**Hand-over after the customer visit: gesture-controlled mini quadcopter**

The customer is a toy company that moulds, assembles and packs its own flying toys. It wants a small four-rotor craft that a child steers by tilting a hand controller. The controller and USB charger already exist. The volume is 50,000 craft a year. This is a low-price toy, so cost matters in every piece.

What it has to do:

- Fly for 6 minutes on a charge, hold its height by itself, and answer the 2.4 GHz controller at 30 m.
- Send live 480p video from the nose to a phone. There is no other payload.
- Weigh less than 70 g in flight and be no more than 185 mm square when ready to fly.
- Pack down by hand, without loose parts, into a 110 mm cube in a school bag, with the propellers safe from bending.
- Survive beginners. It will hit furniture and fall 1.5 m onto hard floors. A flat wall should meet something other than the blades first.
- Stop all rotors within half a second if one is blocked by hair or a finger.
- Work indoors up to 35 °C.

It must use the customer's standard cell: a 3.7 V, 380 mAh pouch, 20 x 7.5 mm and 40 to 42 mm long, about 10 g, with a BT2.0 plug. The cell is charged outside the craft and changed after every flight. It may be reached only with a tool.

The customer sells spares, so a damaged rotor unit must be replaceable with a small screwdriver and no soldering.

The range has a volcano theme. The body should read as one, with a light in the crater.

The works has a toolroom, moulding, pad printing, ultrasonic welding and assembly lines. Its usual suppliers cover electronics, turned and stamped parts, wire goods, rubber, foam, die castings and packaging.

The designer's answer:

## What a 67 g toy has to carry

The pieces as drawn come to 65 g, and I allow 2 g for the leads and the board's chips. That makes 67 g, a weight of 0.66 N, so each rotor carries 0.16 N in hover. For loads I take full thrust as 0.27 N a rotor, slightly above the estimate. The other loads come from misuse: wall hits, falls, and the 10 g cell hitting its door. At 300 g of shock the cell pushes with 0.010 x 300 x 9.81 = 29 N.

## Getting 165 mm into a 110 mm cube

Rotors 59 mm across on a 145 mm diagonal, with guards, give a craft 165 mm square. It has to fold.

| Choice | Option | Result |
|---|---|---|
| Packing | Rigid frame | 165 mm; does not fit |
| | Arms swing sideways | 58 mm guards on both sides of a 49 mm body: again 165 mm |
| | Arms fold down | Thrust holds them open, but the propellers end up outside |
| | **Arms fold up** | Propellers inside; thrust tries to fold the arms |
| Holding arms open | Friction in the hinge | About 14 N of clamping (12.5 N mm / (0.3 x 3 mm)), which ABS loses by creep |
| | Positive latch | A crash goes into the thin guard |
| | **Sprung detent** | Holds in flight, gives way in a crash |

Each arm's underside is part of a 50 mm radius sphere, centred 25.8 mm above the hinge. The hinge is 26.2 mm from the craft's axis, so a 90° fold brings that centre to 0.4 mm from the axis. The four shells and the equally curved hull close into one ball, 99 x 99 x 95 mm.

Folded, the blades stand 22.6 mm from the axis and reach 29.5 mm from their hubs. Lying across the arms they would cross their neighbours, so the user must first turn them along the arms.

## Holding an arm against its own thrust

Thrust turns the arm upward with 0.27 N x 46.4 mm = 12.5 N mm. In the hull, a spring pushes a flat-faced plunger onto a lobe 3.6 mm from the hinge pin. At both stops the lobe stands 45° from centre, so its lever is 2.55 mm. The spring is squeezed from 10.0 to 7.6 mm and gives 18 N, hence 46 N mm. With friction against it, an estimated 25 N mm still seats the arm, twice what thrust asks.

Standing on the floor, each arm carries 0.16 N at 36.5 mm, or 6 N mm, so it stays open. About 1 N at the guard's tip folds it, by estimate. The guard band itself should yield at 4 to 6 N.

The pin is a 1.5 mm part-threaded screw that bites only in the far hull cheek.

## Four rotors without gears

Brushed coreless motors, 7 mm across and 20 mm long, drive the propellers directly. Brushless motors would last longer but need 24 power switches where these need four, too much for a cheap toy.

- Hover needs 18,700 rpm and 0.90 mN m; the motor is rated at 1.0.
- At 23,000 rpm the torque is 0.90 x (23/18.7)² = 1.4 mN m. The motor peaks at 2.7, so full throttle is for bursts.
- Thrust grows with the same square, to about 4 x 0.25 = 1.0 N, 1.5 times the weight on a full cell. I expect about 1.25 times at half charge.
- The motor's own bushes carry the thrust.

The can is pressed into a slit cup. Ribs grip the can only in the cup's top 3 mm, where the cup can spring; air passes between them to cool the can. Above the cup the can is bare and hot enough to burn, so seven bars rise round it from the cup's rim. They stand 0.75 mm off the can and about 3 mm apart: air gets through, a finger doesn't.

## A body built round the cell

The cell lies across the craft. With a foam pad at each end it needs a bay 46.6 mm long, which sets the 49 mm body width. The bay is 20.8 mm wide and 8.2 mm high, leaving 0.7 mm of height for swelling. Above it come a deck with the Wi-Fi module, then the flight board on four posts. The cone gives the volcano and houses the radio aerial. The crater lamps are on the board.

The door is opened after every flight, so its M1.6 screw runs in a brass insert. A child could swallow a lost screw, or reach the cell without a tool, so a cap cemented to the door keeps the screw. Under the cap the head can rise 2.8 mm, and the thread needs 2.7 mm to leave the insert. But a screw at its upper limit of 4.24 mm needs 2.94 mm, so the cap must be made about 0.3 mm deeper. The cap's 2.4 mm hole passes a 2 mm screwdriver but not the 3.2 mm head. The other screws are undone rarely and form their own threads in the plastic.

## Pieces at 50,000 a year

This volume pays for moulds, and 200,000 arms and holders a year certainly do.

| Pieces | Material | Process | What it asks of the shape |
|---|---|---|---|
| Hull, cover, belly panel, door, screw cap, lens barrel | ABS | Injection moulding | Walls mostly near 1 mm; draft; the lens opening is open below to save a slide |
| Arm, motor holder | ABS | Injection moulding | Two pieces, so that the lead duct is open until they snap together |
| Crater window | Clear PS | Injection moulding | Spigot for cement |
| Propellers, two hands | PP | Injection moulding | 0.5 mm trailing edge; crush ribs for the 1 mm shaft |
| Detent plunger | Acetal | Injection moulding | Slides dry on ABS |
| Detent spring | Spring steel | Coiling | 0.6 mm wire, closed ends |
| Cell pads, module tape, barometer collar and cover | Foam | Die cutting | Flat outlines |
| Flight board | FR4 | Etched, placed, reflowed | Four layers |

Motors, cell, camera, Wi-Fi module, switch, connectors, aerials, screws and insert are bought.

## Wires through a folding joint

Two 0.8 mm leads run from each motor through the duct and over a sleeve round the hinge screw. They pass a notch in the plunger and reach a plug on the board in a slack loop. The sleeve keeps the screw off the leads.

Full throttle takes an estimated 8.5 A. That is close to the steady limits, 9 A for the BT2.0 connector and 9.5 A for the cell (25 x 0.38), but it comes in bursts, for which they allow 15 A and 19 A. The 0.5 A slide switch cannot carry that, so it feeds only the electronics and camera, and turns on a power transistor that feeds the motors. With the switch off, this transistor cuts their supply; pull-downs alone would let a shorted motor transistor spin a rotor. The board measures each motor's current and stops all four after 0.2 s of overload. Foam over the barometer keeps rotor wash off the height signal.

## Assembly and spares

1. Press the motor into its holder, lay the leads in the duct and snap on the arm.
2. Put spring and plunger into the hull, hold the arm in against them and drive the hinge screw.
3. Fit camera barrel, switch, Wi-Fi module and flight board; plug in.
4. Screw on the cover, then the belly panel.
5. Slide in the cell, join its plug outside the hull, push it onto its shelf and close the door. Drive the door's screw and cement the cap over it.
6. Press on the propellers by hand of rotation.

To change a rotor unit, open the battery door, whose screw also holds the cover, and unplug the cell. Then remove four cover screws, one plug and one hinge screw. The detent's plunger and spring are loose once the arm is off.

## Check against the brief

None of the three changes called for, the lower draw, the bands and the deeper screw cap, is in the model that follows yet, and each holds up its release.

| Target | Verdict |
|---|---|
| Under 70 g | To be tested: 67 g is a sum until the first samples are weighed, and leaves 3 g for the bands called for below |
| Open within 185 mm | 165 mm as modelled; to be checked with the bands |
| Packed in a 110 mm cube, blades safe | 99 x 99 x 95 mm as modelled, blades inside the guards; to be checked once the hinges suit the bands |
| 6 minutes | Missed on paper: 0.38 Ah / 4.4 A estimated hover draw = 5.2 min, before any climbs. Lighter pieces or better propellers must cut the draw to less than 3.8 A, with the bands aboard; how is to be worked out |
| Height hold, 30 m range, 480p video | To be tested |
| Wall meets the guard first | Partly missed: level, the guard leads by under 2 mm; tilted beyond roughly 15° toward the wall, a blade leads. A stiff band at blade height must ring each rotor; folded, it would cross its neighbours, so hinges, sizes and weight must be worked out anew |
| 1.5 m falls | To be tested |
| Rotors stop within 0.5 s | To be tested; set to 0.2 s |
| 35 °C | To be tested: motor cans at about 80 °C by estimate, enough to burn fingers, hence the bars round them; test the cooling with the bars in place |
| Standard cell, tool access | Cell met: 40 to 42 mm long. Tool access to be checked with the deeper cap: one screw, which stays on the door; the cap's cemented joint must still be pull-tested |
| Spares without solder | Met once the deeper cap lets every door screw come free |
| Volcano with light | Met |
| Low price | Not costed: moulds, pieces and assembly must be priced before release |

Weak spots. The first stays open; the second I accept only if the cups keep their grip:

- The guard is a light bumper that runs below the blades at the sides, and a hard hit can bend it into them. Fingers can also reach the blades: the band will bar the sides, but above and below only the rotor stop limits the harm. Either a grille there must be worked out, with its weight and lost thrust, or the customer must be asked whether the stop is enough.
- Only friction holds the motors in their cups, and hot ABS creeps. After repeated flights at 35 °C, the cups must be tested for holding the motors against full thrust and falls.

design.py (build123d, millimetres) builds the pieces and their assembly, and ends with product, the parts list, where each made piece names the folder of its shop programs. Its other words: bodies: what moves as one, the first standing still; joins: how the copies of a body hold; joints: a tree, each at 0 in the pose drawn; holds_by: the pair that keeps a setting, or hand, or load; stops: copies that meet at the end of a range; followers: pushed along until they touch; springs: their two ends; cables: drawn only; order: each copy with the way it comes from, and how far; show: about six seconds of the product at work; yearly: how many are made in a year; spec: the ratings, loads, sizes and flows of such a product; turn: leaves its place by turning; drives: what moves each axis; tools: tool points with their payload; balances: it walks, flies, swims or balances. Part 1 of 2:

FILE: design.py
"""Glove-controlled mini quadcopter whose four guarded arms fold up into a ball."""

import functools
import math

from build123d import *


# The nose points to -y, so the craft's own left is +x. An arm is drawn along +x: u outward, v across.
WALL = 1.0
THIN = 0.95
DRAFT = 1.0
SEAT_PLAY = 0.1  # on each side of a cemented piece
BALL_R = 50.0  # hull and arms are parts of one ball
ARM_TURNS = {"front left": -45, "rear left": 45, "rear right": 135, "front right": 225}

# Hull
HULL_BALL_Z = 59.4
FLAT_Z = 12.7
FLOOR_Z = 14.1
RIM_Z = 30.0
SIDE = 24.6  # centre to the middle of a hollow side
SIDE_R = 45.0
CORNER_U = 30.2
CORNER_R = 1.0
BOX_L, BOX_W, BOX_R, BOX_Z = 51.2, 27.6, 2.0, 13.2
BAY_HALF, BAY_TOP, BAY_END = 10.4, 21.4, -23.0  # takes a 752035 cell with its protection board, and its swelling
DECK_Z = BAY_TOP + WALL
PLUG_WAY_X, PLUG_WAY_HALF = 19.0, 5.2  # the deck ends here, as a shelf for the cell's connector
DECK_WINDOW = (-22.0, -9.5)
DECK_VENT_L, DECK_VENT_W, DECK_VENT_Y = 13.0, 2.8, 8.4
POSTS = [(x, y) for x in (14.0, -14.0) for y in (7.0, -7.0)]
POST_D = 3.0
COVER_SCREWS = [(x, y) for x in (20.6, -20.6) for y in (7.0, -7.0)]
BELLY_SCREWS = [(x, y) for x in (22.25, -22.25) for y in (12.0, -12.0)]  # their bosses stand beside the bay
BOSS_D = 3.2
SWITCH_Y, SWITCH_SLOT = 15.9, (8.5, 3.2)
SWITCH_L, SWITCH_W, SWITCH_H, SWITCH_THROW, SWITCH_PITCH = 8.8, 4.4, 4.7, 2.0, 2.0  # SS12D07
SWITCH_KNOB, SWITCH_PIN = (2.0, 2.0, 2.0), 2.5

# Hinge
HINGE_U, HINGE_Z = 26.2, 24.2
FOLD = 90
POCKET_HALF, POCKET_BACK = 5.55, 23.55
CHEEK_WALL = 1.2
HEAD_BORE_D, HEAD_SEAT_V = 4.0, -7.7
PIN_D, PIN_L, PIN_THREAD = 1.5, 17.0, 4.0
PIN_BORE_D, PIN_SEAT_D, PIN_PILOT_D = 1.6, 1.55, 1.2  # in arm and holder, in the near cheek, in the far one
PAD_U = (23.4, 24.6)  # backs of the solid corners that take the screw's head and its thread
STOP_TOP, THROAT_HALF = 23.5, 4.05
BUTTRESS_U, BUTTRESS_TOP = 20.0, 27.5  # stops the folded arm
KNUCKLE_R, SLEEVE_R = 2.7, 1.75  # the sleeve keeps the screw off the leads

# Detent: a sprung plunger presses its flat face on a lobe of the knuckle, which goes over centre at half fold.
LOBE_AT, LOBE_R = 3.6, 0.8
FACE_U = HINGE_U - LOBE_AT * math.cos(math.radians(FOLD / 2)) - LOBE_R
PLUNGER_HEAD, PLUNGER_TRAVEL = (7.7, 5.9, 1.3), 1.25  # across, high, thick; the lobe takes 1.05 of the travel
LEG, LEG_V, LEG_PLAY, LEG_DRAFT = (1.1, 3.2, 6.5), 2.4, 0.1, 0.5  # thick, high, long
PEG_D, PEG_L = 2.0, 5.8
SPRING_D, SPRING_WIRE, SPRING_COILS, SPRING_L, SPRING_FREE = 3.5, 0.6, 7, 7.6, 10.0
SPRING_U = FACE_U - PLUNGER_HEAD[2] - SPRING_L
FRAME_U = FACE_U - PLUNGER_HEAD[2] - PLUNGER_TRAVEL
HOUSE_HALF, HOUSE_TOP, HOUSE_BACK, CHANNEL_HALF = 4.0, 27.05, 1.4, 1.95

# Camera
LENS_AT, LENS_TILT = (0, -24.5, 20.6), 20
BARREL_D, BARREL_OUT, BARREL_NOSE_R = 10.3, 3.4, 1.3
BARREL_BORE, LENS_D = 8.0, 4.4
CAMERA_W, CAMERA_L, CAMERA_FLAT_L = 5.4, 3.6, 2.4  # two flats in the barrel keep the horizon level
NOSE_R, SEAT_R = 6.3, BARREL_D / 2 + SEAT_PLAY
ARCH_Y, SEAT_Y, CRADLE_TOP = -23.3, -21.0, 23.0

# Top cover
COVER_Z, COVER_LEAN, COVER_EDGE_R = 34.0, 14, 0.7
COVER_SIDE_R = 75.0
FACET_Z = 32.6
FACET_FLOOR = [(19.0, 6.4), (29.0, 13.4)]
FACET_BRINK = [(17.2, 9.4), (29.0, 17.66)]
CONE = [(15.4, COVER_Z), (12.0, 40.0), (9.65, 51.0)]  # foot of the flare, its top, crater rim
CONE_FLARE_R, CONE_RIM_R = 11.0, 0.6
CRATER_R, CRATER_SEAT_Z, CRATER_HOLE_R = 8.7, 50.3, 7.6
NOTCH_HALF, NOTCH_Z, LIP_Z = 3.1, 32.8, 30.8
SPIGOT_L, SPIGOT_H = 9.0, 1.0

# Belly panel and battery door
PANEL_L, PANEL_Z = 49.6, 12.2
DOOR_X, DOOR_T, DOOR_HALF, DOOR_PLAY = 23.6, 1.3, 11.0, 0.15
DOOR_NECK = PLUG_WAY_HALF - 0.25
DOOR_SCREW_Z, DOOR_SCREW_D, DOOR_SCREW_L, DOOR_HOLE_D = 29.3, 1.6, 4.0, 1.8
CAP_BORE_D, CAP_ROOM, CAP_HOLE_D = 3.6, 4.1, 2.4  # room for the screw's head to rise until its thread is free
EAR_HALF, EAR_TOP, EAR_R = 2.6, 31.2, 1.0
INSERT_D, INSERT_L, LUG_L = 2.6, 3.0, 5.0
TOE_W, TOE_Y, TOE_TOP = 3.0, 6.5, 14.3
NAIL_SLOT, NAIL_SLOT_Z = (6.0, 1.6), 25.6

# Arm: outlines in plan, on the ball's outside
ARM_BALL, ARM_WALL = (62.7, 0, BALL_R), 1.0
GUARD_ROOT = (27.2, 0, 15.3)
GUARD = [(24.5, 7.4), (27.6, 8.0), (32.7, 9.8), (38.7, 13.7), (45.6, 20.4), (55.8, 26.3), (69.0, 29.1), (82.2, 27.7), (93.8, 22.3), (103.2, 13.0), (108.1, 0)]
WINDOW = [(79.7, 0), (77.6, 4.9), (72.6, 6.9), (65.0, 5.1), (56.0, 4.0), (49.5, 5.7), (46.5, 11.0), (50.5, 16.6), (58.4, 21.2), (69.0, 23.9), (81.1, 23.1), (92.0, 18.9), (101.1, 11.0), (105.3, 0)]
GUARD_EDGE_R, WINDOW_EDGE_R = 0.7, 0.4
WINDOW_LOOP = 7  # the window's points from this one on lie on the guard
BEAD_BALL, BEAD_W = ((64.1, 0, 48.1), 46.6), 1.1  # the beads' crests lie on it, so that they deepen toward the root
BEAD_TAIL, TAIL_W = [(43.0, 3.6), (44.3, 8.0), (46.0, 13.0)], 2.0  # the inner bead runs round the window to the gusset
GUARD_RIBS_V = (-12, -5, 5, 12)
CHEEK_IN, CHEEK_OUT, CHEEK_R, CHEEK_SWEEP = 4.0, 5.3, 6.3, 50
HUB_R, HUB_SWEEP = 2.4, 118
HEEL = (23.47, 19.4)  # rests on the back of the pocket
CHEEK_RIB_U, CHEEK_RIB_IN, CHEEK_RIB_Z = 30.4, 3.1, 24.4
GUSSET, GUSSET_T = [(31.5, 21.0), (33.8, 17.0), (37.5, 12.8), (42.0, 9.2), (47.0, 5.9), (52.0, 2.0)], 1.1  # beside the duct
CATCH_U, CATCH_SQUARE = 65.8, 3.4
LEDGE_U, LEDGE_Z = 65.0, 1.2

# Motor holder
ROTOR_U = 72.6
CUP_TOP, CUP_R, CUP_TAPER, CUP_SLOT = 16.5, 5.65, 3.5, 2.2  # slit toward the hull, the cup grips like a spring
CUP_BORE = 8.4  # the rotor's wash passes down between the ribs and cools the can
CUP_RIB_Z, PILOT_TOP = 9.5, 4.6
CUP_GRIP_Z = 13.0  # the ribs grip above it, where the slit cup gives; below it they only guide the can
CRUSH, CUP_CREST = 0.2, 0.2  # crush ribs: tightness on the diameter, and width
CAGE_BARS, CAGE_R, CAGE_TOP = 7, 4.25, 24.3  # an odd number leaves the cup's slit free
DUCT_HALF = 2.9
DUCT_ROOF = [(31.7, 25.0), (32.9, 21.6), (34.6, 18.2), (37.6, 14.5), (42.0, 11.1), (46.5, 8.9), (52.0, 7.1), (57.0, 6.3), (62.0, 5.9), (69.0, 6.2)]
DUCT_BACK_U = 28.6
KNUCKLE_HALF, HOOD_R, HOOD_SWEEP, HOOD_EDGE_R = 3.85, 5.8, 56, 0.5
WIRE_SLOT_HALF = 1.2
KNUCKLE_POCKET = [(28.0, 22.6), (29.1, 22.6), (29.1, 25.8), (28.0, 25.8)]
HOOK_HOUSE_U, HOOK_HOUSE_Z = 63.0, 7.5
HOOK_HALF, HOOK_BARB, HOOK_PLAY, HOOK_TIP_Z = 0.9, 0.6, 0.15, 0.2

# Motor: coreless 720
MOTOR_D, MOTOR_L, MOTOR_Z = 7.0, 20.0, 3.7
SHAFT_D, SHAFT_OUT = 1.0, 5.3
SEAT_RIB, SEAT_FOOT = [(CUP_BORE / 2 - 0.05, CUP_TOP), (CUP_BORE / 2 - 0.3, MOTOR_Z)], 2.4  # inner edge of a rib, and of its foot

# Propeller: radius, leading edge, trailing edge, blade angle, thickness
PROP_Z = 27.8
PROP_BORE, PROP_CREST = 1.15, 0.3  # with crush ribs
HUB_D, HUB_TOP, STEM_D, STEM_L = 4.4, 2.9, 3.0, 3.2
BLADE = [(0.6, 1.5, -1.5, 18, 1.1), (3.5, 1.7, -1.8, 18, 1.0), (7.0, 2.5, -3.0, 17, 0.9), (11.0, 3.3, -4.2, 16, 0.85), (15.5, 3.6, -4.8, 15, 0.8), (20.0, 3.4, -4.5, 14, 0.8), (24.0, 2.8, -3.6, 13, 0.8), (27.0, 2.0, -2.4, 12, 0.75), (28.7, 1.2, -1.3, 12, 0.7), (29.5, 0.45, -0.45, 12, 0.55)]
BLADE_LAND = 0.5
BLADE_NOSE, BLADE_HOLLOW = 0.7, 0.025  # the round nose as a share of the thickness, the hollow underside as a share of the chord
PROP_TURNS = {"front left": -2, "rear left": 30, "rear right": 103, "front right": 18}
CLOCKWISE = ("front left", "rear right")

# Electrics
BOARD_L, BOARD_W, BOARD_T, BOARD_CORNER, BOARD_HOLE_D, BOARD_Z = 33.0, 31.0, 0.8, 5.5, 1.7, 27.4
MOTOR_SOCKET_X, CELL_SOCKET_X, PIGTAIL_AT = 6.6, 17.0, (11.0, 3.9)
BARO_AT, BARO_WINDOW = (0.0, 7.0), (3.0, 2.5)
COLLAR, FOAM = (5.4, 4.6, 1.0), (5.4, 4.6, 2.0)
PAD_R = 1.0
AERIAL_AT, AERIAL_D = (2.4, -13.9), 0.5
RADIO_AERIAL = [(0, 0, 0), (0, 0, 2), (-3, 19.5, 20.5)]  # leans up into the cone
VIDEO_AERIAL = [(0, 0, 0), (0, 15, 0), (-15, 15, 0)]  # lies along the rear wall
CELL, CELL_X = (40.6, 20.0, 7.5), 0.3
CELL_PAD, CELL_PAD_Z = (4.4, 18.0, 4.0), 16.7  # one at each end takes knocks, and cells from 40 to 42 long; drawn free, squeezed by a quarter
WIFI, TAPE = (18.0, 17.0, 0.8), (14.0, 12.0, 0.5)
PICO = dict(pitch=1.25, end=1.5, deep=5.5, high=3.5, out=1.1)  # Molex PicoBlade 53048 and 51021
BT2 = dict(pitch=2.6, end=1.7, deep=7.0, high=4.0, out=3.0)  # BT2.0 cell connector, 9 A and 15 A in bursts
DF61 = dict(pitch=2.2, end=2.1, deep=5.5, high=2.3, out=1.0)  # Hirose DF61 motor connector, 5 A
PLUG_GRIP = 0.04
LEAD_D, MOTOR_LEAD_D, POWER_LEAD_D = 0.6, 0.8, 1.2

# Thread-forming screws, 1.4 mm
SCREW_D, PILOT_D, PILOT_DEPTH, CLEAR_D = 1.4, 1.1, 4.0, 1.6
COVER_PILOT_DEPTH, BELLY_PILOT_DEPTH = 4.3, 4.6
SUNK_HEAD_D, SINK_D, SINK_DEPTH = 2.5, 2.8, 0.2
COVER_SCREW_L, BELLY_SCREW_L, BOARD_SCREW_L = 6.0, 5.0, 4.0

BASE = (Align.CENTER, Align.CENTER, Align.MIN)
HANG = (Align.CENTER, Align.CENTER, Align.MAX)
FROM_X = (Align.MIN, Align.CENTER)
LENS_PLACE = Pos(*LENS_AT) * Rot(90 + LENS_TILT, 0, 0)
BARREL_SEAT = Plane((0, SEAT_Y, LENS_AT[2]), z_dir=(0, -1, 0.02))
SQUARE = Rot(0, 0, 45)  # the hull is drawn with its hinges along x and y
HINGE_PLACE = Pos(HINGE_U, 0, HINGE_Z) * Rot(90, 0, 0)  # its z points to the screw's head
DOOR_SCREW_PLACE = Pos(DOOR_X, 0, DOOR_SCREW_Z) * Rot(0, 90, 0)


def tan(degrees):
    return math.tan(math.radians(degrees))


def about_hinge(radius, degrees):
    return HINGE_U + radius * math.cos(math.radians(degrees)), HINGE_Z + radius * math.sin(math.radians(degrees))


def both_sides(half):
    """An outline from its half on the +y side."""
    return [*half, *((x, -y) for x, y in reversed(half) if y)]


def drafted(sketch, z0, z1, true_at=None, angle=DRAFT):
    """The sketch drawn out from z0 to z1 and narrowing on the way; it has its own size at true_at, or else at z0."""
    grow = 0 if true_at is None else abs(true_at - z0) * tan(angle)
    solids = []
    for face in sketch.faces():
        face = face if face.normal_at().Z * (z1 - z0) > 0 else -face
        face = Face(face.outer_wire().offset_2d(grow, Kind.INTERSECTION)) if grow else face
        face = face if face.normal_at().Z * (z1 - z0) > 0 else -face
        solids.append(Solid.extrude_taper(Pos(0, 0, z0) * face, (0, 0, z1 - z0), angle))
    return Compound(solids)


def strip(x0, x1, half, y=0.0):
    with BuildSketch() as sketch:
        with Locations((x0, y)):
            Rectangle(x1 - x0, 2 * half, align=FROM_X)
    return sketch.sketch


def discs(places, diameter):
    with BuildSketch() as sketch:
        with Locations(*places):
            Circle(diameter / 2)
    return sketch.sketch


def outline(points):
    with BuildSketch() as sketch:
        Polygon(*points, align=None)
    return sketch.sketch


def belly_outline(length):
    with BuildSketch() as sketch:
        RectangleRounded(length, BOX_W, BOX_R)
    return sketch.sketch


def ball(centre, radius):
    with BuildPart() as part:
        with Locations(Plane(centre, x_dir=(0, 0, 1), z_dir=(0, 1, 0))):
            Sphere(radius)
    return part.part


def plan(inset=0.0, side_r=SIDE_R):
    """The body from above: four hollow sides between four square corners."""
    with BuildSketch() as sketch:
        Rectangle(2 * (CORNER_U - inset), 2 * (CORNER_U - inset), rotation=45)
        with PolarLocations(SIDE + side_r, 4):
            Circle(side_r + inset, mode=Mode.SUBTRACT)
        fillet(sketch.vertices(), CORNER_R)
    return sketch.sketch


def countersink():
    """The seat of a countersunk screw in a face at z = 0."""
    cone = (SUNK_HEAD_D - CLEAR_D) / 2
    with BuildPart() as part:
        with BuildSketch(Plane.XZ):
            Polygon((0, 2), (SINK_D / 2, 2), (SINK_D / 2, -SINK_DEPTH), (SUNK_HEAD_D / 2, -SINK_DEPTH), (CLEAR_D / 2, -SINK_DEPTH - cone), (CLEAR_D / 2, -3), (0, -3), align=None)
        revolve(axis=Axis.Z)
    return part.part


def pilot(depth):
    """A cored hole with a lead-in, in a face at z = 0."""
    taper = depth / 2 * tan(0.7)
    with BuildPart() as part:
        with BuildSketch(Plane.XZ):
            Polygon((0, 0), (SCREW_D / 2 + 0.05, 0), (PILOT_D / 2 + taper, -0.3), (PILOT_D / 2 - taper, -depth), (0, -depth), align=None)
        revolve(axis=Axis.Z)
    return part.part


# ---------------------------------------------------------------- body


def hull_corner():
    """What stands inside the hull at one hinge: cheeks, screw pads, buttresses and the house of the detent."""
    back, cheek = POCKET_BACK - WALL, POCKET_HALF + CHEEK_WALL
    pads = outline([(back, -cheek), (PAD_U[0], -cheek), (PAD_U[0], -14), (33, -14), (33, 14), (PAD_U[1], 14), (PAD_U[1], cheek), (back, cheek)])
    cheeks = outline(both_sides([(back + 0.05, cheek - 0.05), (HINGE_U + 0.6, cheek - 0.05), (HINGE_U + 0.6, 13), (32, 13)]))
    with BuildPart() as part:
        add(drafted(pads, FLAT_Z, HINGE_Z + HEAD_BORE_D / 2 + WALL, HINGE_Z))
        add(drafted(cheeks, HINGE_Z, RIM_Z + 1, HINGE_Z))
        for side in (1, -1):
            add(drafted(strip(BUTTRESS_U, POCKET_BACK - 0.2, 1.0, side * (THROAT_HALF + 0.7)), FLAT_Z, BUTTRESS_TOP, HINGE_Z))
        house = [(SPRING_U - HOUSE_BACK, HOUSE_HALF), (FRAME_U - WALL, HOUSE_HALF), (FRAME_U - WALL, POCKET_HALF - 0.3), (FRAME_U + 0.5, POCKET_HALF - 0.3)]
        add(drafted(outline(both_sides(house)), FLAT_Z, HOUSE_TOP, HINGE_Z))
        # The throat for the plunger's head, and the channel for its spring
        add(drafted(strip(FRAME_U, 26, THROAT_HALF), RIM_Z + 2, FLAT_Z - 1, HINGE_Z), mode=Mode.SUBTRACT)
        add(drafted(strip(SPRING_U, FRAME_U - WALL, CHANNEL_HALF), RIM_Z, FLAT_Z - 1, HINGE_Z), mode=Mode.SUBTRACT)
    return part.part


def hinge_pocket():
    """The recess for an arm's root."""
    return drafted(strip(POCKET_BACK, 34, POCKET_HALF), FLAT_Z - 1, RIM_Z + 1, HINGE_Z)


def plunger_way():
    """Two grooves for the plunger's legs, and between them the window through which its spring goes in."""
    mouth = Plane((FRAME_U + 0.3, 0, HINGE_Z), x_dir=(0, 1, 0), z_dir=(1, 0, 0))
    with BuildPart() as part:
        with BuildSketch(mouth):
            with GridLocations(2 * LEG_V, 0, 2, 1):
                Rectangle(LEG[0] + 2 * LEG_PLAY, LEG[1] + 2 * LEG_PLAY)
        extrude(amount=-(LEG[2] + 0.5), taper=LEG_DRAFT)
        with BuildSketch(mouth):
            Rectangle(2 * CHANNEL_HALF + 0.2, SPRING_D + 0.3)
        extrude(amount=-(WALL + 0.5))
    return part.part


def fold_relief():
    """The room into which the arm's cheeks swing; folded, they lie on its slanted back."""
    nape, brow = (Vector(u, 0, z) for u, z in (about_hinge(HUB_R, HUB_SWEEP + FOLD), about_hinge(CHEEK_R, CHEEK_SWEEP + FOLD)))
    with BuildPart() as part:
        for v in (1 - POCKET_HALF, POCKET_HALF - 1):
            add(drafted(strip(BUTTRESS_U, POCKET_BACK + 0.6, 1.05, v), RIM_Z + 1, STOP_TOP, STOP_TOP))
        split(bisect_by=Plane(nape, z_dir=Vector(0, 1, 0).cross(brow - nape)))
    return part.part


def hinge_bore(reach=14.0):
    """Head recess, bearing hole and pilot of one hinge screw."""
    with BuildPart() as part:
        with Locations(HINGE_PLACE):
            with Locations((0, 0, -HEAD_SEAT_V)):
                Cylinder(HEAD_BORE_D / 2, reach + HEAD_SEAT_V, align=BASE)
            Cylinder(PIN_SEAT_D / 2, -HEAD_SEAT_V, align=BASE)
            Cylinder(PIN_PILOT_D / 2, 12, align=HANG)
    return part.part


def lens_arch():
    """The barrel's opening in the front wall, open below so that it needs no slide"""
    with BuildPart() as part:
        with Locations(LENS_PLACE):
            Cylinder(SEAT_R, 14)
        add(drafted(strip(-SEAT_R - 0.05, SEAT_R + 0.05, 5, ARCH_Y - 4), FLAT_Z - 1, LENS_AT[2] + 0.2, LENS_AT[2]))
        split(bisect_by=Plane((0, ARCH_Y, LENS_AT[2]), z_dir=(0, -1, -tan(DRAFT))))
    return part.part


def lens_cradle():
    """Behind the arch the barrel lies in a trough, against a wall with a slot for the camera's strip."""
    with BuildPart() as part:
        with Locations(LENS_PLACE):
            Cylinder(SEAT_R, 14)
        add(drafted(strip(-SEAT_R - 0.05, SEAT_R + 0.05, 4, ARCH_Y + 1), RIM_Z, LENS_AT[2] + 0.2, LENS_AT[2]))
        split(bisect_by=Plane((0, ARCH_Y, LENS_AT[2]), z_dir=(0, 1, tan(DRAFT))))
        split(bisect_by=BARREL_SEAT)
        add(drafted(strip(-3, 3, 1.5, BARREL_SEAT.origin.Y + 1), RIM_Z, LENS_AT[2] - 1.5))
    return part.part


def cell_bay():
    """The bay, open below and toward the door, with the way up to the connector's shelf."""
    with BuildPart() as part:
        add(drafted(strip(BAY_END, 30, BAY_HALF), FLAT_Z - 1, BAY_TOP, BAY_TOP))
        add(drafted(strip(DOOR_X, 31, DOOR_HALF + DOOR_PLAY), FLAT_Z - 1, BAY_TOP, BAY_TOP))
        add(drafted(strip(*DECK_WINDOW, PLUG_WAY_HALF), BAY_TOP - 1, DECK_Z + 0.5))
        for y in (DECK_VENT_Y, -DECK_VENT_Y):
            add(drafted(strip(-DECK_VENT_L / 2, DECK_VENT_L / 2, DECK_VENT_W / 2, y), BAY_TOP - 1, DECK_Z + 0.5))
        add(drafted(strip(PLUG_WAY_X, 29, PLUG_WAY_HALF), BAY_TOP - 1, RIM_Z + 1, DECK_Z))
    return part.part


@functools.cache
def hull_room():
    """The hollow of the hull, less all that stands in it."""
    with BuildPart() as room:
        add(drafted(plan(WALL), RIM_Z, FLOOR_Z))
        add(ball((0, 0, HULL_BALL_Z), BALL_R - WALL), mode=Mode.INTERSECT)
        add(drafted(strip(-30, 30, BAY_HALF + WALL), FLAT_Z, DECK_Z, DECK_Z), mode=Mode.SUBTRACT)
        add([Rot(0, 0, turn) * hull_corner() for turn in ARM_TURNS.values()], mode=Mode.SUBTRACT)
        add(drafted(strip(-NOSE_R, NOSE_R, 4, SEAT_Y + WALL - 4), FLAT_Z, CRADLE_TOP, CRADLE_TOP), mode=Mode.SUBTRACT)
        # Board posts, belly bosses, cover bosses with their ties, door jambs
        add(drafted(discs(POSTS, POST_D), BAY_TOP, BOARD_Z, BOARD_Z), mode=Mode.SUBTRACT)
        add(drafted(discs(BELLY_SCREWS, BOSS_D), FLAT_Z, BOX_Z + BELLY_PILOT_DEPTH + WALL, BOX_Z), mode=Mode.SUBTRACT)
        add(drafted(discs(COVER_SCREWS, BOSS_D), BAY_TOP, RIM_Z + 1, RIM_Z), mode=Mode.SUBTRACT)
        for x, y in COVER_SCREWS:
            tie = strip(x, 27, 1.0, math.copysign(PLUG_WAY_HALF + 0.3, y)) if x > 0 else strip(-27, x, THIN / 2, y)
            add(drafted(tie, BAY_TOP, RIM_Z + 1, RIM_Z), mode=Mode.SUBTRACT)
        # Switch pocket
        add(drafted(strip(-SWITCH_L / 2 - 1.1, SWITCH_L / 2 + 1.1, SWITCH_W / 2 + 2.1, SWITCH_Y - 1), FLAT_Z, FLOOR_Z + 2.5), mode=Mode.SUBTRACT)
        add(drafted(strip(-SWITCH_L / 2 - SEAT_PLAY, SWITCH_L / 2 + SEAT_PLAY, SWITCH_W / 2 + SEAT_PLAY, SWITCH_Y), FLOOR_Z + 3, FLOOR_Z, FLOOR_Z))
    return room.part


@functools.cache
def hull_skin():
    with BuildPart() as skin:
        add(ball((0, 0, HULL_BALL_Z), BALL_R))
        split(bisect_by=Plane.XY.offset(FLAT_Z))
        add(drafted(belly_outline(BOX_L), BAY_TOP, BOX_Z, BOX_Z))
        with Locations(LENS_PLACE):
            Cylinder(NOSE_R, 10, rotation=(0, 0, 90))
        add(drafted(plan(), RIM_Z, FLAT_Z - 1), mode=Mode.INTERSECT)
        # Rebate for the belly panel
        with Locations((0, 0, BOX_Z)):
            Box(BOX_L, BOX_W + 0.2, 2, align=HANG, mode=Mode.SUBTRACT)
    return skin.part


@functools.cache
def make_hull():
    with BuildPart() as hull, Locations(SQUARE):
        add(hull_skin())
        add(hull_room(), mode=Mode.SUBTRACT)
        add(cell_bay(), mode=Mode.SUBTRACT)
        for turn in ARM_TURNS.values():
            add([Rot(0, 0, turn) * cut for cut in (hinge_pocket(), fold_relief(), hinge_bore(), plunger_way())], mode=Mode.SUBTRACT)
        add(lens_arch(), mode=Mode.SUBTRACT)
        add(lens_cradle(), mode=Mode.SUBTRACT)
        with Locations((0, SWITCH_Y, FLOOR_Z)):
            Box(*SWITCH_SLOT, 3, align=HANG, mode=Mode.SUBTRACT)
        # Pilots for the thread-forming screws
        add([Pos(x, y, BOARD_Z) * pilot(PILOT_DEPTH) for x, y in POSTS], mode=Mode.SUBTRACT)
        add([Pos(x, y, RIM_Z) * pilot(COVER_PILOT_DEPTH) for x, y in COVER_SCREWS], mode=Mode.SUBTRACT)
        add([Pos(x, y, BOX_Z) * Rot(180, 0, 0) * pilot(BELLY_PILOT_DEPTH) for x, y in BELLY_SCREWS], mode=Mode.SUBTRACT)
    return hull.part


def cover_form(inset):
    """The cover as one solid, or with an inset the room under it."""
    top = COVER_Z - inset
    with BuildPart() as form:
        for z in (RIM_Z, top):
            with BuildSketch(Plane.XY.offset(z)):
                add(plan(inset + (z - RIM_Z) * tan(COVER_LEAN), COVER_SIDE_R))
        loft(ruled=True)
        if not inset:
            fillet(form.edges().group_by(Axis.Z)[-1], COVER_EDGE_R)
        for turn in range(0, 360, 90):
            for z, half in ((FACET_Z, FACET_FLOOR), (COVER_Z + 0.1, FACET_BRINK)):
                with BuildSketch(Plane.XY.offset(z - inset).rotated((0, 0, turn))):
                    Polygon(*both_sides([(x - inset / 3, y) for x, y in half]), align=None)
            loft(ruled=True, mode=Mode.SUBTRACT)
        foot, waist, rim = ((r - inset, z) for r, z in CONE)
        foot, rim = (foot[0], top), (rim[0] + inset / 3, rim[1] - 1.6 * inset)
        with BuildSketch(Plane.XZ) as cone:
            with BuildLine():
                Polyline(waist, rim, (0, rim[1]), (0, top), foot)
                RadiusArc(foot, waist, CONE_FLARE_R + inset)
            make_face()
            if not inset:
                fillet(cone.vertices().sort_by_distance((*rim, 0))[0], CONE_RIM_R)
        revolve(axis=Axis.Z)
    return form.part


def cover_notch():
    """Clears the folded duct and the cheeks beside it."""
    with BuildPart() as part:
        add(drafted(strip(27.5, 33, NOTCH_HALF), RIM_Z - 1, NOTCH_Z, NOTCH_Z))
        add(drafted(strip(27.0, 33, POCKET_HALF), RIM_Z - 1, LIP_Z, LIP_Z))
    return part.part


def door_seat(reach=3.0):
    """The recess for the door's ear, and the hole for the insert that takes the door's screw."""
    with BuildPart() as part:
        with BuildSketch(Plane.YZ.offset(DOOR_X)):
            with Locations((0, EAR_TOP + DOOR_PLAY)):
                RectangleRounded(2 * (EAR_HALF + DOOR_PLAY), 6, EAR_R + DOOR_PLAY, align=(Align.CENTER, Align.MAX))
        extrude(amount=reach)
        with Locations(DOOR_SCREW_PLACE):
            Cylinder(INSERT_D / 2, LUG_L - WALL, align=HANG)
    return part.part


def door_lug():
    """Hangs from the cover behind the door's ear, twice as wide as its insert."""
    with BuildPart() as part:
        add(drafted(strip(DOOR_X - LUG_L, DOOR_X + 0.3, INSERT_D), FACET_Z - WALL / 2, DOOR_SCREW_Z - INSERT_D - 1, DOOR_SCREW_Z))
        with BuildSketch(Plane.YZ):
            with Locations((0, DOOR_SCREW_Z)):
                Circle(INSERT_D - 0.02)
                Rectangle(3 * INSERT_D, 5, align=(Align.CENTER, Align.MIN))
        extrude(amount=DOOR_X, mode=Mode.INTERSECT)
    return part.part


@functools.cache
def make_cover():
    with BuildPart() as cover:
        add(cover_form(0))
        add(cover_form(WALL), mode=Mode.SUBTRACT)
        add([Rot(0, 0, turn) * cover_notch() for turn in ARM_TURNS.values()], mode=Mode.SUBTRACT)
        # Spigots that locate it in the hull; the one toward +x lies between the door's jambs
        inner = SIDE - WALL - 0.1
        for turn in range(0, 360, 90):
            half = SPIGOT_L / 2 if turn else PLUG_WAY_HALF - 0.3
            add(Rot(0, 0, turn) * drafted(strip(inner - THIN, inner, half), FACET_Z - 0.8, RIM_Z - SPIGOT_H, RIM_Z))
            add(Rot(0, 0, turn) * drafted(strip(inner - 0.3, inner + 0.5, half - 0.1), FACET_Z - 0.8, RIM_Z))
        add(door_lug())
        add(door_seat(), mode=Mode.SUBTRACT)
        add(drafted(discs(COVER_SCREWS, BOSS_D + 0.2), FACET_Z - 0.3, RIM_Z, RIM_Z))
        add([Pos(x, y, FACET_Z) * countersink() for x, y in COVER_SCREWS], mode=Mode.SUBTRACT)
        # Crater
        with Locations((0, 0, CRATER_SEAT_Z)):
            Cylinder(CRATER_R, 2, align=BASE, mode=Mode.SUBTRACT)
            Cylinder(CRATER_HOLE_R, 3, align=HANG, mode=Mode.SUBTRACT)
    return cover.part


def make_crater_window():
    rim, spigot = CRATER_R - SEAT_PLAY, CRATER_HOLE_R - SEAT_PLAY
    with BuildPart() as window:
        with BuildSketch(Plane.XZ):
            with BuildLine():
                Polyline((0, 0.2), (spigot - 1.0, 0), (spigot - 1.0, -1.4), (spigot - 0.3, -1.4), (spigot, -1.1), (spigot, 0), (rim, 0), (rim, 1.0))
                TangentArc((0, 1.3), (rim, 1.0), tangent=(1, 0))
                Line((0, 1.3), (0, 0.2))
            make_face()
        revolve(axis=Axis.Z)
    return window.part


def make_belly_panel():
    with BuildPart() as panel:
        with BuildSketch(Plane.XY.offset(PANEL_Z)):
            add(belly_outline(PANEL_L))
            add(plan(0.1), mode=Mode.INTERSECT)
        extrude(amount=BOX_Z - PANEL_Z)
        fillet(panel.edges().group_by(Axis.Z)[0], 0.3)
        # Rib that locates it in the bay's closed end
        add(drafted(strip(BAY_END, BAY_END + 1.1, 5.5), BOX_Z, BOX_Z + 1.2))
        # Slots for the door's toes, right through because a floor under them would not fill
        with Locations(*((DOOR_X + 0.1, y, PANEL_Z) for y in (TOE_Y, -TOE_Y))):
            Box(DOOR_T + 0.4, TOE_W + 2 * DOOR_PLAY, 3, align=(Align.MAX, Align.CENTER, Align.CENTER), mode=Mode.SUBTRACT)
        with Locations(*((x, y, BOX_Z) for x, y in BELLY_SCREWS)):
            Hole(CLEAR_D / 2)
    return panel.part


def make_door():
    """Its toes stand in the belly panel and a screw holds its ear; let go, it swings out under the push of its pad."""
    low, shoulder, top = BOX_Z + DOOR_PLAY, BAY_TOP - DOOR_PLAY, RIM_Z - DOOR_PLAY
    half = [(DOOR_HALF, low), (DOOR_HALF, shoulder), (DOOR_NECK, shoulder), (DOOR_NECK, top), (EAR_HALF, top), (EAR_HALF, EAR_TOP)]
    with BuildPart() as door:
        with BuildSketch(Plane.YZ.offset(DOOR_X)) as plate:
            Polygon(*half, *((-y, z) for y, z in reversed(half)), align=None)
            fillet(plate.vertices().filter_by_position(Axis.Y, low - 1, top + 0.1), 0.3)
            fillet(plate.vertices().group_by(Axis.Y)[-1], EAR_R)
            with Locations((0, DOOR_SCREW_Z)):
                Circle(DOOR_HOLE_D / 2, mode=Mode.SUBTRACT)
            # A nail hooks behind the edge of this slot
            with Locations((0, NAIL_SLOT_Z)):
                SlotOverall(*NAIL_SLOT, mode=Mode.SUBTRACT)
        extrude(amount=DOOR_T)
        for y in (TOE_Y, -TOE_Y):
            with BuildSketch(Plane.XZ.offset(y)):
                Polygon((DOOR_X, TOE_TOP), (DOOR_X - DOOR_T, TOE_TOP - 0.3), (DOOR_X - DOOR_T, PANEL_Z + 0.4), (DOOR_X - DOOR_T + 0.3, PANEL_Z + 0.1), (DOOR_X, PANEL_Z + 0.1), align=None)
            extrude(amount=TOE_W / 2, both=True)
    return door.part


def make_screw_cap():
    """Keeps the door's screw: its head can rise under the roof, but only a screwdriver passes the hole."""
    bore = CAP_BORE_D / 2
    with BuildPart() as cap:
        Cone(bore + WALL, bore + WALL - 0.1, CAP_ROOM + THIN, align=BASE)
        fillet(cap.edges().sort_by(Axis.Z)[-1], 0.4)
        Cone(bore, bore - 0.07, CAP_ROOM, align=BASE, mode=Mode.SUBTRACT)
        Cylinder(CAP_HOLE_D / 2, CAP_ROOM + 2, align=BASE, mode=Mode.SUBTRACT)
    return cap.part


def make_plunger():
    """Its face lies on z = 0 and looks along +z. Either way up, a notch lets the motor's leads pass."""
    wide, high, thick = PLUNGER_HEAD
    with BuildPart() as plunger:
        with BuildSketch():
            RectangleRounded(wide, high, 0.3)
            with GridLocations(0, high, 1, 2):
                RectangleRounded(2 * WIRE_SLOT_HALF, high - SPRING_D - 0.1, 0.5, mode=Mode.SUBTRACT)
        extrude(amount=-thick)
        with BuildSketch(Plane.XY.offset(-thick)):
            with GridLocations(2 * LEG_V, 0, 2, 1):
                Rectangle(*LEG[:2])
        extrude(amount=-LEG[2], taper=LEG_DRAFT)
        chamfer(plunger.edges().group_by(Axis.Z)[0].filter_by(Axis.X), 0.3)
        with Locations((0, 0, -thick)):
            Cone(PEG_D / 2 - 0.2, PEG_D / 2, PEG_L, align=HANG)
    return plunger.part


def make_spring():
    with BuildPart() as spring:
        Cylinder(SPRING_D / 2, SPRING_L, align=BASE)
        Cylinder(SPRING_D / 2 - SPRING_WIRE, SPRING_L, align=BASE, mode=Mode.SUBTRACT)
    return spring.part


def make_lens_barrel():
    outer, bore, front, back = BARREL_D / 2, BARREL_BORE / 2, BARREL_OUT, -6.5
    with BuildPart() as barrel:
        with BuildSketch(Plane.XZ) as section:
            Polygon((bore + 0.05, back), (outer - 0.08, back), (outer, -1.2), (outer - 0.08, front - 0.3), (2.9, front), (LENS_D / 2 + SEAT_PLAY, front - 0.5), (LENS_D / 2 + SEAT_PLAY, front - 1.4), (bore - 0.05, front - 1.4), align=None)
            fillet(section.vertices().sort_by_distance((outer, front, 0))[0], BARREL_NOSE_R)
        revolve(axis=Axis.Z)
        # Two flats with a lead-in take the camera's square body
        across, seat = (CAMERA_W + SEAT_PLAY) / 2, front - 1.4
        with BuildPart():
            with BuildSketch(Plane.XZ):
                Polygon((across, seat + 0.2), (across, seat - CAMERA_FLAT_L + 0.5), (across + 0.5, seat - CAMERA_FLAT_L), (outer, seat - CAMERA_FLAT_L), (outer, seat + 0.2), align=None)
                mirror(about=Plane.YZ)
            extrude(amount=outer, both=True)
            Cylinder(bore + 0.2, 10, mode=Mode.INTERSECT)
        # The slanted end meets the cradle's wall one way round only
        split(bisect_by=Plane(LENS_PLACE.inverse() * BARREL_SEAT.location))
        # The chin closes the hull's arch and carries on its bulge
        with BuildPart(), Locations(LENS_PLACE.inverse()):
            add(hull_skin())
            with Locations((0, ARCH_Y - 0.05, LENS_AT[2] - 0.3)):
                Box(BARREL_D + 0.1, 4, 8, align=(Align.CENTER, Align.MAX, Align.MAX), mode=Mode.INTERSECT)
            with Locations(LENS_PLACE):
                Cylinder(outer - 0.5, 12, mode=Mode.SUBTRACT)
    return barrel.part


def make_pad(size):
    """A die-cut piece of foam."""
    with BuildPart() as pad:
        with BuildSketch():
            RectangleRounded(size[0], size[1], PAD_R)
        extrude(amount=size[2])
    return pad.part


def make_collar():
    """Surrounds the barometer and carries the foam above it."""
    with BuildPart() as collar:
        add(make_pad(COLLAR))
        with BuildSketch():
            RectangleRounded(*BARO_WINDOW, PAD_R / 2)
        extrude(amount=COLLAR[2], mode=Mode.SUBTRACT)
    return collar.part


def make_foam():
    return make_pad(FOAM)


def make_cell_pad():
    return make_pad(CELL_PAD)


def make_tape():
    return make_pad(TAPE)


def make_board():
    with BuildPart() as board:
        with BuildSketch() as sketch:
            Rectangle(BOARD_L, BOARD_W)
            chamfer(sketch.vertices(), BOARD_CORNER)
            with Locations(*POSTS):
                Circle(BOARD_HOLE_D / 2, mode=Mode.SUBTRACT)
        extrude(amount=BOARD_T)
    return board.part


# ---------------------------------------------------------------- arm


def on_ball(point, radius=BALL_R, inward=0.0):
    """A point of the arm's outline, carried along the ball's radius to another sphere and moved toward its lowest point."""
    du, dv = point[0] - ARM_BALL[0], point[1]
    out = math.hypot(du, dv)
    slope = math.asin(out / BALL_R) - inward / BALL_R
    return Vector(ARM_BALL) + Vector(du / out * math.sin(slope), dv / out * math.sin(slope), -math.cos(slope)) * radius


def radial(points, closed=False, inward=0.0):
    """The cone from the ball's centre through an outline: it cuts the shell square to its surface."""
    centre = Vector(ARM_BALL)
    rays = [on_ball(point, inward=inward) - centre for point in both_sides(points)]
    steps = [0.0]
    for a, b in zip(rays, rays[1:] + rays[:1] * closed):
        steps.append(steps[-1] + (b - a).length)
    with BuildPart() as cone:
        for depth in (12.0, BALL_R + 2):
            curve = Edge.make_spline([centre + ray * (depth / -ray.Z) for ray in rays], periodic=closed, parameters=steps)
            add(Face(Wire([curve] if closed else [curve, Edge.make_line(curve @ 1, curve @ 0)])))
        loft(ruled=True)
    return cone.part


def flat(points):
    return [(point.X, point.Y) for point in points]


def thin_zone():
    """From above, all of the shell but its two beads and the ribs between them."""
    centre, radius = BEAD_BALL
    crest = [radius + (Vector(centre) - Vector(ARM_BALL)).dot(on_ball(point, 1) - Vector(ARM_BALL)) for point in GUARD]
    rim = flat(on_ball(point, r, BEAD_W) for point, r in zip(GUARD, crest))
    loop = WINDOW[WINDOW_LOOP:]
    outer = BEAD_TAIL + flat(on_ball(point, BALL_R - ARM_WALL, -BEAD_W) for point in loop)
    inner = [(u + TAIL_W * (1 + k / 2), v - k / 2) for k, (u, v) in enumerate(BEAD_TAIL)] + flat(on_ball(point, radius, 0.6) for point in loop)
    with BuildPart() as zone:
        with BuildSketch():
            with BuildLine():
                edge = Spline(*both_sides(rim))
                Line(edge @ 1, edge @ 0)
            make_face()
            with BuildLine():
                one, other = Spline(*both_sides(outer)), Spline(*both_sides(inner))
                Line(one @ 0, other @ 0)
                Line(one @ 1, other @ 1)
            make_face(mode=Mode.SUBTRACT)
            with Locations(*((100, v) for v in GUARD_RIBS_V)):
                Rectangle(18, THIN, mode=Mode.SUBTRACT)
        extrude(amount=BALL_R - 10, dir=(0, 0, 1))
    return zone.part


def catch_hole():
    with BuildPart() as part:
        with Locations((CATCH_U, 0, LEDGE_Z)):
            Box(CATCH_SQUARE, CATCH_SQUARE, 3, align=HANG)
    return part.part


@functools.cache
def guard_shell():
    with BuildPart() as guard:
        add(ball(ARM_BALL, BALL_R))
        add(radial(GUARD), mode=Mode.INTERSECT)
        add(radial(WINDOW, closed=True), mode=Mode.SUBTRACT)
        outside = guard.faces().filter_by(GeomType.SPHERE).sort_by(SortBy.AREA)[-1]
        fillet(outside.inner_wires()[0].edges(), WINDOW_EDGE_R)
        outside = guard.faces().filter_by(GeomType.SPHERE).sort_by(SortBy.AREA)[-1]
        fillet(outside.outer_wire().edges().sort_by(SortBy.LENGTH)[-1], GUARD_EDGE_R)
        split(bisect_by=Plane(GUARD_ROOT, z_dir=(1, 0, -tan(30))))
        add(ball(*BEAD_BALL), mode=Mode.SUBTRACT)
        with BuildPart(mode=Mode.SUBTRACT):
            add(thin_zone())
            add(ball(ARM_BALL, BALL_R - ARM_WALL), mode=Mode.INTERSECT)
    return guard.part


def arm_root():
    """The two hinge cheeks and the floor between them."""
    front = HINGE_U + CHEEK_R
    with BuildPart() as root:
        with BuildSketch(Plane.XZ):
            with BuildLine():
                back, nape, brow = about_hinge(HUB_R, 176), about_hinge(HUB_R, HUB_SWEEP), about_hinge(CHEEK_R, CHEEK_SWEEP)
                Polyline((front, HINGE_Z), (front + 0.3, 8), (HEEL[0] - 0.2, 8), HEEL, back)
                RadiusArc(back, nape, HUB_R)
                Line(nape, brow)
                RadiusArc(brow, (front, HINGE_Z), CHEEK_R)
            make_face()
        extrude(amount=CHEEK_OUT + 1, both=True)
        add(drafted(strip(20, 36, CHEEK_OUT), 7, RIM_Z, HINGE_Z), mode=Mode.INTERSECT)
        add(ball(ARM_BALL, BALL_R), mode=Mode.INTERSECT)
        with BuildPart(mode=Mode.SUBTRACT):
            add(drafted(strip(20, CHEEK_RIB_U, CHEEK_IN), RIM_Z, 7, HINGE_Z))
            add(drafted(strip(21, 36, CHEEK_RIB_IN), RIM_Z, 7, 12))
            add(drafted(strip(21, 36, CHEEK_IN), RIM_Z, CHEEK_RIB_Z, HINGE_Z))
            add(ball(ARM_BALL, BALL_R - ARM_WALL), mode=Mode.INTERSECT)
    return root.part


def arm_gussets():
    """They carry the cheeks' load out into the shell, and guide the duct."""
    with BuildPart() as gussets:
        with BuildSketch(Plane.XZ):
            with BuildLine():
                Spline(*GUSSET)
                Polyline(GUSSET[-1], (GUSSET[0][0], GUSSET[-1][1]), GUSSET[0])
            make_face()
        extrude(amount=CHEEK_OUT, both=True)
        add(drafted(strip(20, 60, CHEEK_RIB_IN + GUSSET_T), 0, RIM_Z, 12, 0.6), mode=Mode.INTERSECT)
        add(drafted(strip(20, 60, CHEEK_RIB_IN + 0.05), RIM_Z, 0, 12, 0.6), mode=Mode.SUBTRACT)
        add(ball(ARM_BALL, BALL_R - ARM_WALL / 2), mode=Mode.INTERSECT)
    return gussets.part


@functools.cache
def make_arm():
    with BuildPart() as arm:
        add(guard_shell())
        add(arm_root())
        add(arm_gussets())
        with Locations(HINGE_PLACE):
            Cylinder(PIN_BORE_D / 2, 2 * CHEEK_OUT + 2, mode=Mode.SUBTRACT)
        # Ledge for the holder's hook
        add(drafted(strip(LEDGE_U - 2.2, LEDGE_U, 1.8), 0.6, LEDGE_Z + 1.0, LEDGE_Z))
        # Three pilots inside the cup's foot
        skirt = CUP_R - WALL + (CUP_TOP - PILOT_TOP) * tan(CUP_TAPER) - 0.1
        for turn, foot in ((0, 2.7), (125, 1.1), (-125, 1.1)):
            add(Pos(ROTOR_U, 0, 0) * Rot(0, 0, turn) * drafted(strip(skirt - 1.1, skirt, 0.7), foot, PILOT_TOP, PILOT_TOP))
        add(catch_hole(), mode=Mode.SUBTRACT)
        with Locations((LEDGE_U, 0, 0)):
            Box(CATCH_U + CATCH_SQUARE / 2 - LEDGE_U, CATCH_SQUARE, 3, align=(Align.MIN, Align.CENTER, Align.MIN), mode=Mode.SUBTRACT)
    return arm.part


def crush_ribs(diameter, land, width, reach):
    """Four ribs round a bore, whose narrow crests grip what is pressed in."""
    crest = (diameter - CRUSH) / 2
    shoulder = crest + (width - land) / 2 / tan(30)
    with BuildSketch() as ribs:
        with PolarLocations(0, 4, 45):
            Polygon(*both_sides([(crest, land / 2), (shoulder, width / 2), (reach, width / 2)]), align=None)
    return ribs.sketch


def duct_profile(inset):
    """The duct from the side, down through the arm; with an inset, the way for the leads under its roof."""
    roof = [Vector(u, z) for u, z in DUCT_ROOF]
    along = [(roof[min(k + 1, len(roof) - 1)] - roof[max(k - 1, 0)]).normalized() for k in range(len(roof))]
    roof = [point + Vector(way.Y, -way.X) * inset for point, way in zip(roof, along)]
    back = DUCT_BACK_U - 8 * bool(inset)
    with BuildSketch(Plane.XZ) as sketch:
        with BuildLine():
            Spline(*roof)
            Polyline(roof[-1], (roof[-1].X + inset, -1), (back + 0.4, -1), (back, roof[0].Y), roof[0])
        make_face()
    return sketch.sketch


def motor_seats():
    """Two ribs down the cup, with feet on which the motor stops as it is pressed in."""
    with BuildPart() as seats:
        with BuildSketch(Plane.YZ.offset(ROTOR_U)):
            Polygon((SEAT_FOOT, 0), (CUP_R + 2, 0), (CUP_R + 2, CUP_TOP), *SEAT_RIB, (SEAT_FOOT, MOTOR_Z), align=None)
            mirror(about=Plane.YZ)
        extrude(amount=2, both=True)
        add(drafted(strip(ROTOR_U - WALL / 2, ROTOR_U + WALL / 2, CUP_R + 3), CUP_TOP, 0, MOTOR_Z, 0.6), mode=Mode.INTERSECT)
    return seats.part


def cup_slot():
    return drafted(strip(ROTOR_U - CUP_R - 1, ROTOR_U, CUP_SLOT / 2), CUP_TOP + 1, HOOK_HOUSE_Z, CUP_TOP)


def over_sleeve():
    """The leads' way above the sleeve, which opens upward."""
    return drafted(strip(20, HINGE_U + SLEEVE_R, WIRE_SLOT_HALF), RIM_Z, HINGE_Z, HINGE_Z, 0.6)


@functools.cache
def holder_room():
    """The hollow of the motor holder: wire slot, duct, hook house and cup."""
    top, half = CUP_TOP - WALL, DUCT_HALF - THIN
    with BuildPart() as room:
        extrude(duct_profile(THIN), amount=DUCT_HALF, both=True)
        add(drafted(outline(both_sides([(20, WIRE_SLOT_HALF), (HINGE_U + KNUCKLE_R + 0.6, WIRE_SLOT_HALF), (HINGE_U + KNUCKLE_R + 0.6, half), (ROTOR_U, half)])), -2, RIM_Z, 8, 0.6), mode=Mode.INTERSECT)
        with BuildPart():
            with BuildSketch(Plane.XZ):
                with BuildLine():
                    nape, brow = about_hinge(HOOD_R - 1, HOOD_SWEEP), about_hinge(HOOD_R - 1.2, 5)
                    Polyline(brow, (brow[0], 21), (21, 21), (21, RIM_Z), (nape[0], RIM_Z), nape)
                    RadiusArc(nape, brow, HOOD_R - 1)
                make_face()
            extrude(amount=DUCT_HALF, both=True)
            add(drafted(strip(20, ROTOR_U, WIRE_SLOT_HALF), -2, RIM_Z, HINGE_Z, 0.6), mode=Mode.INTERSECT)
        add(drafted(strip(HOOK_HOUSE_U + THIN, ROTOR_U - 3, half), -2, HOOK_HOUSE_Z - THIN, 8, 0.6))
        with BuildPart():
            add(drafted(discs([(ROTOR_U, 0)], 2 * (CUP_R - 1.0)), -2, top, CUP_TOP, CUP_TAPER))
            with Locations((ROTOR_U, 0, top - 1)):
                Cylinder(CUP_BORE / 2, 3, align=BASE)
            for z, diameter in ((CUP_RIB_Z, MOTOR_D + CRUSH), (CUP_GRIP_Z, MOTOR_D)):
                with BuildSketch(Plane((ROTOR_U, 0, z))):
                    add(crush_ribs(diameter, CUP_CREST, THIN, CUP_R + 1))
                extrude(amount=CUP_TOP, mode=Mode.SUBTRACT)
            add(motor_seats(), mode=Mode.SUBTRACT)
    return room.part


def hook_window():
    with BuildPart() as part:
        add(drafted(strip(LEDGE_U - 0.95, LEDGE_U + 0.1, HOOK_HALF), HOOK_HOUSE_Z + 1, LEDGE_Z - HOOK_PLAY - 0.03, LEDGE_Z, 0.6))
    return part.part

@functools.cache
def make_holder():
    with BuildPart() as holder:
        extrude(duct_profile(0), amount=DUCT_HALF + 1, both=True)
        add(drafted(strip(20, ROTOR_U, DUCT_HALF), -2, RIM_Z, 8, 0.6), mode=Mode.INTERSECT)
        add(drafted(strip(HOOK_HOUSE_U, ROTOR_U - 3, DUCT_HALF), -2, HOOK_HOUSE_Z, 8, 0.6))
        # Knuckle: hinge eye, detent lobe and hood
        with BuildSketch(Plane.XZ) as knuckle:
            with BuildLine():
                nape, chin, crown = about_hinge(HOOD_R, HOOD_SWEEP), (HINGE_U + HOOD_R - 0.05, CHEEK_RIB_Z + 0.2), about_hinge(KNUCKLE_R - 0.1, 90)
                RadiusArc(nape, chin, HOOD_R)
                Polyline(chin, (CHEEK_RIB_U - 0.3, chin[1]), (CHEEK_RIB_U - 0.4, HINGE_Z - KNUCKLE_R + 0.4), about_hinge(KNUCKLE_R - 0.1, -90), crown, (nape[0] - 0.05, crown[1]), nape)
            make_face()
            fillet(knuckle.vertices().sort_by_distance((*nape, 0))[0], HOOD_EDGE_R)
            with BuildLine():
                peak, spread = 180 - FOLD / 2, math.degrees(math.acos((KNUCKLE_R - LOBE_R) / LOBE_AT))
                tip = [Vector(about_hinge(LOBE_AT, peak)) + Vector(LOBE_R, 0).rotate(Axis.Z, peak + turn) for turn in (-spread, 0, spread)]
                eye = [about_hinge(KNUCKLE_R, peak + turn) for turn in (spread, 180, -spread)]
                ThreePointArc(*tip)
                Line(tip[2], eye[0])
                ThreePointArc(*eye)
                Line(eye[2], tip[0])
            make_face()
        extrude(amount=KNUCKLE_HALF, both=True)
        with BuildPart():
            add(drafted(discs([(ROTOR_U, 0)], 2 * CUP_R), -2, CUP_TOP, CUP_TOP, CUP_TAPER))
            fillet(edges().group_by(Axis.Z)[-1], 0.6)
        add(holder_room(), mode=Mode.SUBTRACT)
        add([cup_slot(), over_sleeve()], mode=Mode.SUBTRACT)
        add(ball(ARM_BALL, BALL_R - ARM_WALL), mode=Mode.INTERSECT)
        with Locations((ROTOR_U, 0, CUP_TOP)):
            Cone(MOTOR_D / 2 - CRUSH, MOTOR_D / 2 + 0.3, 0.6, align=HANG, mode=Mode.SUBTRACT)
        # Bars that keep fingers off the hot can; they stand free, so that the cup still springs
        for k in range(CAGE_BARS):
            add(Pos(ROTOR_U, 0, 0) * Rot(0, 0, k * 360 / CAGE_BARS) * drafted(strip(CAGE_R, CAGE_R + THIN, 0.6), CUP_TOP - 0.5, CAGE_TOP, angle=0.6))
        with Locations(HINGE_PLACE):
            Cylinder(SLEEVE_R, 2 * WIRE_SLOT_HALF + 1)
            Cylinder(PIN_BORE_D / 2, 2 * KNUCKLE_HALF + 2, mode=Mode.SUBTRACT)
        for side in (1, -1):
            with BuildSketch(Plane.XZ.offset(side * KNUCKLE_HALF)):
                Polygon(*KNUCKLE_POCKET, align=None)
            extrude(amount=side * (DUCT_HALF - 0.4 - KNUCKLE_HALF), taper=DRAFT, mode=Mode.SUBTRACT)
        # Hook that snaps under the ledge in the arm's square hole
        face, barb = LEDGE_U + 0.1, LEDGE_Z - HOOK_PLAY
        with BuildPart():
            with BuildSketch(Plane.XZ):
                Polygon((face, HOOK_HOUSE_Z - 0.5), (face, barb), (LEDGE_U - HOOK_BARB, barb), (LEDGE_U - HOOK_BARB, barb - 0.15), (face + 0.1, HOOK_TIP_Z), (face + THIN, HOOK_TIP_Z), (face + THIN + 0.1, HOOK_HOUSE_Z - 0.5), align=None)
            extrude(amount=HOOK_HALF + 1, both=True)
            add(drafted(strip(LEDGE_U - 2, LEDGE_U + 2, HOOK_HALF - 0.1), HOOK_HOUSE_Z, 0, 0, 0.6), mode=Mode.INTERSECT)
        add(hook_window(), mode=Mode.SUBTRACT)
    return holder.part


def blade_plane(radius, angle, hand):
    """The plane of a blade section: its x runs along the chord to the leading edge, its y to the upper side."""
    chord = Vector(0, hand * math.cos(math.radians(angle)), math.sin(math.radians(angle)))
    return Plane((radius, 0, 0), x_dir=chord, z_dir=(hand, 0, 0))


@functools.cache
def make_propeller(hand):
    """hand: 1 lifts when it turns anticlockwise from above, -1 clockwise."""
    land = BLADE_LAND / 2
    with BuildPart() as propeller:
        for radius, lead, trail, angle, thick in BLADE:
            nose, middle = BLADE_NOSE * thick / 2, (lead + trail) / 2
            under = BLADE_HOLLOW * (lead - trail) - (nose + land) / 2
            with BuildSketch(blade_plane(radius, angle, hand)):
                with BuildLine():
                    ThreePointArc((lead - nose, nose), (lead, 0), (lead - nose, -nose))
                    ThreePointArc((lead - nose, -nose), (middle, under), (trail, -land))
                    Line((trail, -land), (trail, land))
                    ThreePointArc((trail, land), (middle, under + thick), (lead - nose, nose))
                make_face()
        blade = loft()
        add(Rot(0, 0, 180) * blade)
        with BuildSketch(Plane.XZ):
            with BuildLine():
                Polyline((0, HUB_TOP), (0, -STEM_L), (STEM_D / 2, -STEM_L), (STEM_D / 2 + 0.1, -2.0), (HUB_D / 2, -1.1), (HUB_D / 2, 1.4))
                EllipticalCenterArc((0, 1.4), HUB_D / 2, HUB_TOP - 1.4, start_angle=0, arc_size=90)
            make_face()
        revolve(axis=Axis.Z)
        with BuildSketch(Plane.XY.offset(-STEM_L)):
            Circle(PROP_BORE / 2)
            add(crush_ribs(SHAFT_D, PROP_CREST, 0.55, STEM_D / 2), mode=Mode.SUBTRACT)
        extrude(amount=MOTOR_Z + MOTOR_L + SHAFT_OUT - PROP_Z + STEM_L, mode=Mode.SUBTRACT)
        with Locations((0, 0, -STEM_L)):
            Cone(PROP_BORE / 2 + 0.2, SHAFT_D / 2 - CRUSH, 0.5, align=BASE, mode=Mode.SUBTRACT)
    return propeller.part


def make_propeller_cw():
    return make_propeller(-1)


def make_propeller_ccw():
    return make_propeller(1)


# ---------------------------------------------------------------- bought parts


def make_motor():
    """Can, end cap and front bush of a coreless motor."""
    with BuildPart() as motor:
        Cylinder(MOTOR_D / 2, MOTOR_L - 0.4, align=BASE)
        fillet(motor.edges().sort_by(Axis.Z)[-1], 0.4)
        chamfer(motor.edges().sort_by(Axis.Z)[0], 0.3)
        Cylinder(1.3, MOTOR_L, align=BASE)
        with Locations((0, 0, 2)):
            Cylinder(SHAFT_D / 2 + 0.02, MOTOR_L, align=BASE, mode=Mode.SUBTRACT)
            Cylinder(MOTOR_D / 2 - 0.48, MOTOR_L - 4, align=BASE, mode=Mode.SUBTRACT)
    return motor.part


def make_rotor():
    """Shaft and winding of the same motor."""
    with BuildPart() as rotor:
        with Locations((0, 0, 2.05)):
            Cylinder(MOTOR_D / 2 - 0.7, MOTOR_L - 4.1, align=BASE)
            Cylinder(SHAFT_D / 2, MOTOR_L + SHAFT_OUT - 2.05, align=BASE)
        chamfer(rotor.edges().sort_by(Axis.Z)[-1], 0.1)
    return rotor.part


def cross_recess(top, span):
    with BuildPart() as recess:
        with Locations((0, 0, top)):
            Box(span, span / 4, span, align=HANG)
            Box(span / 4, span, span, align=HANG)
            Cone(span / 6, span / 2, span / 2, align=HANG, mode=Mode.INTERSECT)
    return recess.part


def make_pan_screw(d, length, head=0.95):
    with BuildPart() as screw:
        Cylinder(head * d, 0.8 * d, align=BASE)
        fillet(screw.edges().sort_by(Axis.Z)[-1], 0.4 * d)
        Cylinder(d / 2, length, align=HANG)
        chamfer(screw.edges().sort_by(Axis.Z)[0], 0.25 * d)
        add(cross_recess(0.8 * d, 1.1 * d), mode=Mode.SUBTRACT)
    return screw.part


def make_sunk_screw(length):
    with BuildPart() as screw:
        Cylinder(SCREW_D / 2, length, align=HANG)
        chamfer(screw.edges().sort_by(Axis.Z)[0], 0.35)
        Cone(SCREW_D / 2, SUNK_HEAD_D / 2, (SUNK_HEAD_D - SCREW_D) / 2, align=HANG)
        add(cross_recess(0, 1.4), mode=Mode.SUBTRACT)
    return screw.part


def make_door_screw():
    """ISO 7045 M1.6."""
    return make_pan_screw(DOOR_SCREW_D, DOOR_SCREW_L, head=1.0)


def make_insert():
    with BuildPart() as insert:
        Cylinder(INSERT_D / 2, INSERT_L, align=HANG)
        Cylinder(DOOR_SCREW_D / 2, INSERT_L, align=HANG, mode=Mode.SUBTRACT)
    return insert.part


def make_cell():
    with BuildPart() as cell:
        Box(*CELL, align=BASE)
        fillet(cell.edges().filter_by(Axis.X), 2.0)
    return cell.part


def make_switch():
    with BuildPart() as switch:
        Box(SWITCH_L, SWITCH_W, SWITCH_H, align=BASE)
        Box(SWITCH_KNOB[0] + SWITCH_THROW, SWITCH_KNOB[1] + 0.1, 1, align=BASE, mode=Mode.SUBTRACT)
        with Locations((0, 0, 0.5)):
            Box(SWITCH_L - 1, SWITCH_W - 1, 1.6, align=BASE, mode=Mode.SUBTRACT)
        with Locations((0, 0, SWITCH_H)):
            with GridLocations(SWITCH_PITCH, 0, 3, 1):
                Box(0.6, 0.4, SWITCH_PIN, align=BASE)
    return switch.part


def make_slider():
    with BuildPart() as slider:
        with Locations((0, 0, 0.55)):
            Box(SWITCH_L - 1.2 - SWITCH_THROW, SWITCH_W - 1.1, 1.5, align=BASE)
            Box(SWITCH_KNOB[0], SWITCH_KNOB[1], SWITCH_KNOB[2] + 0.55, align=HANG)
    return slider.part
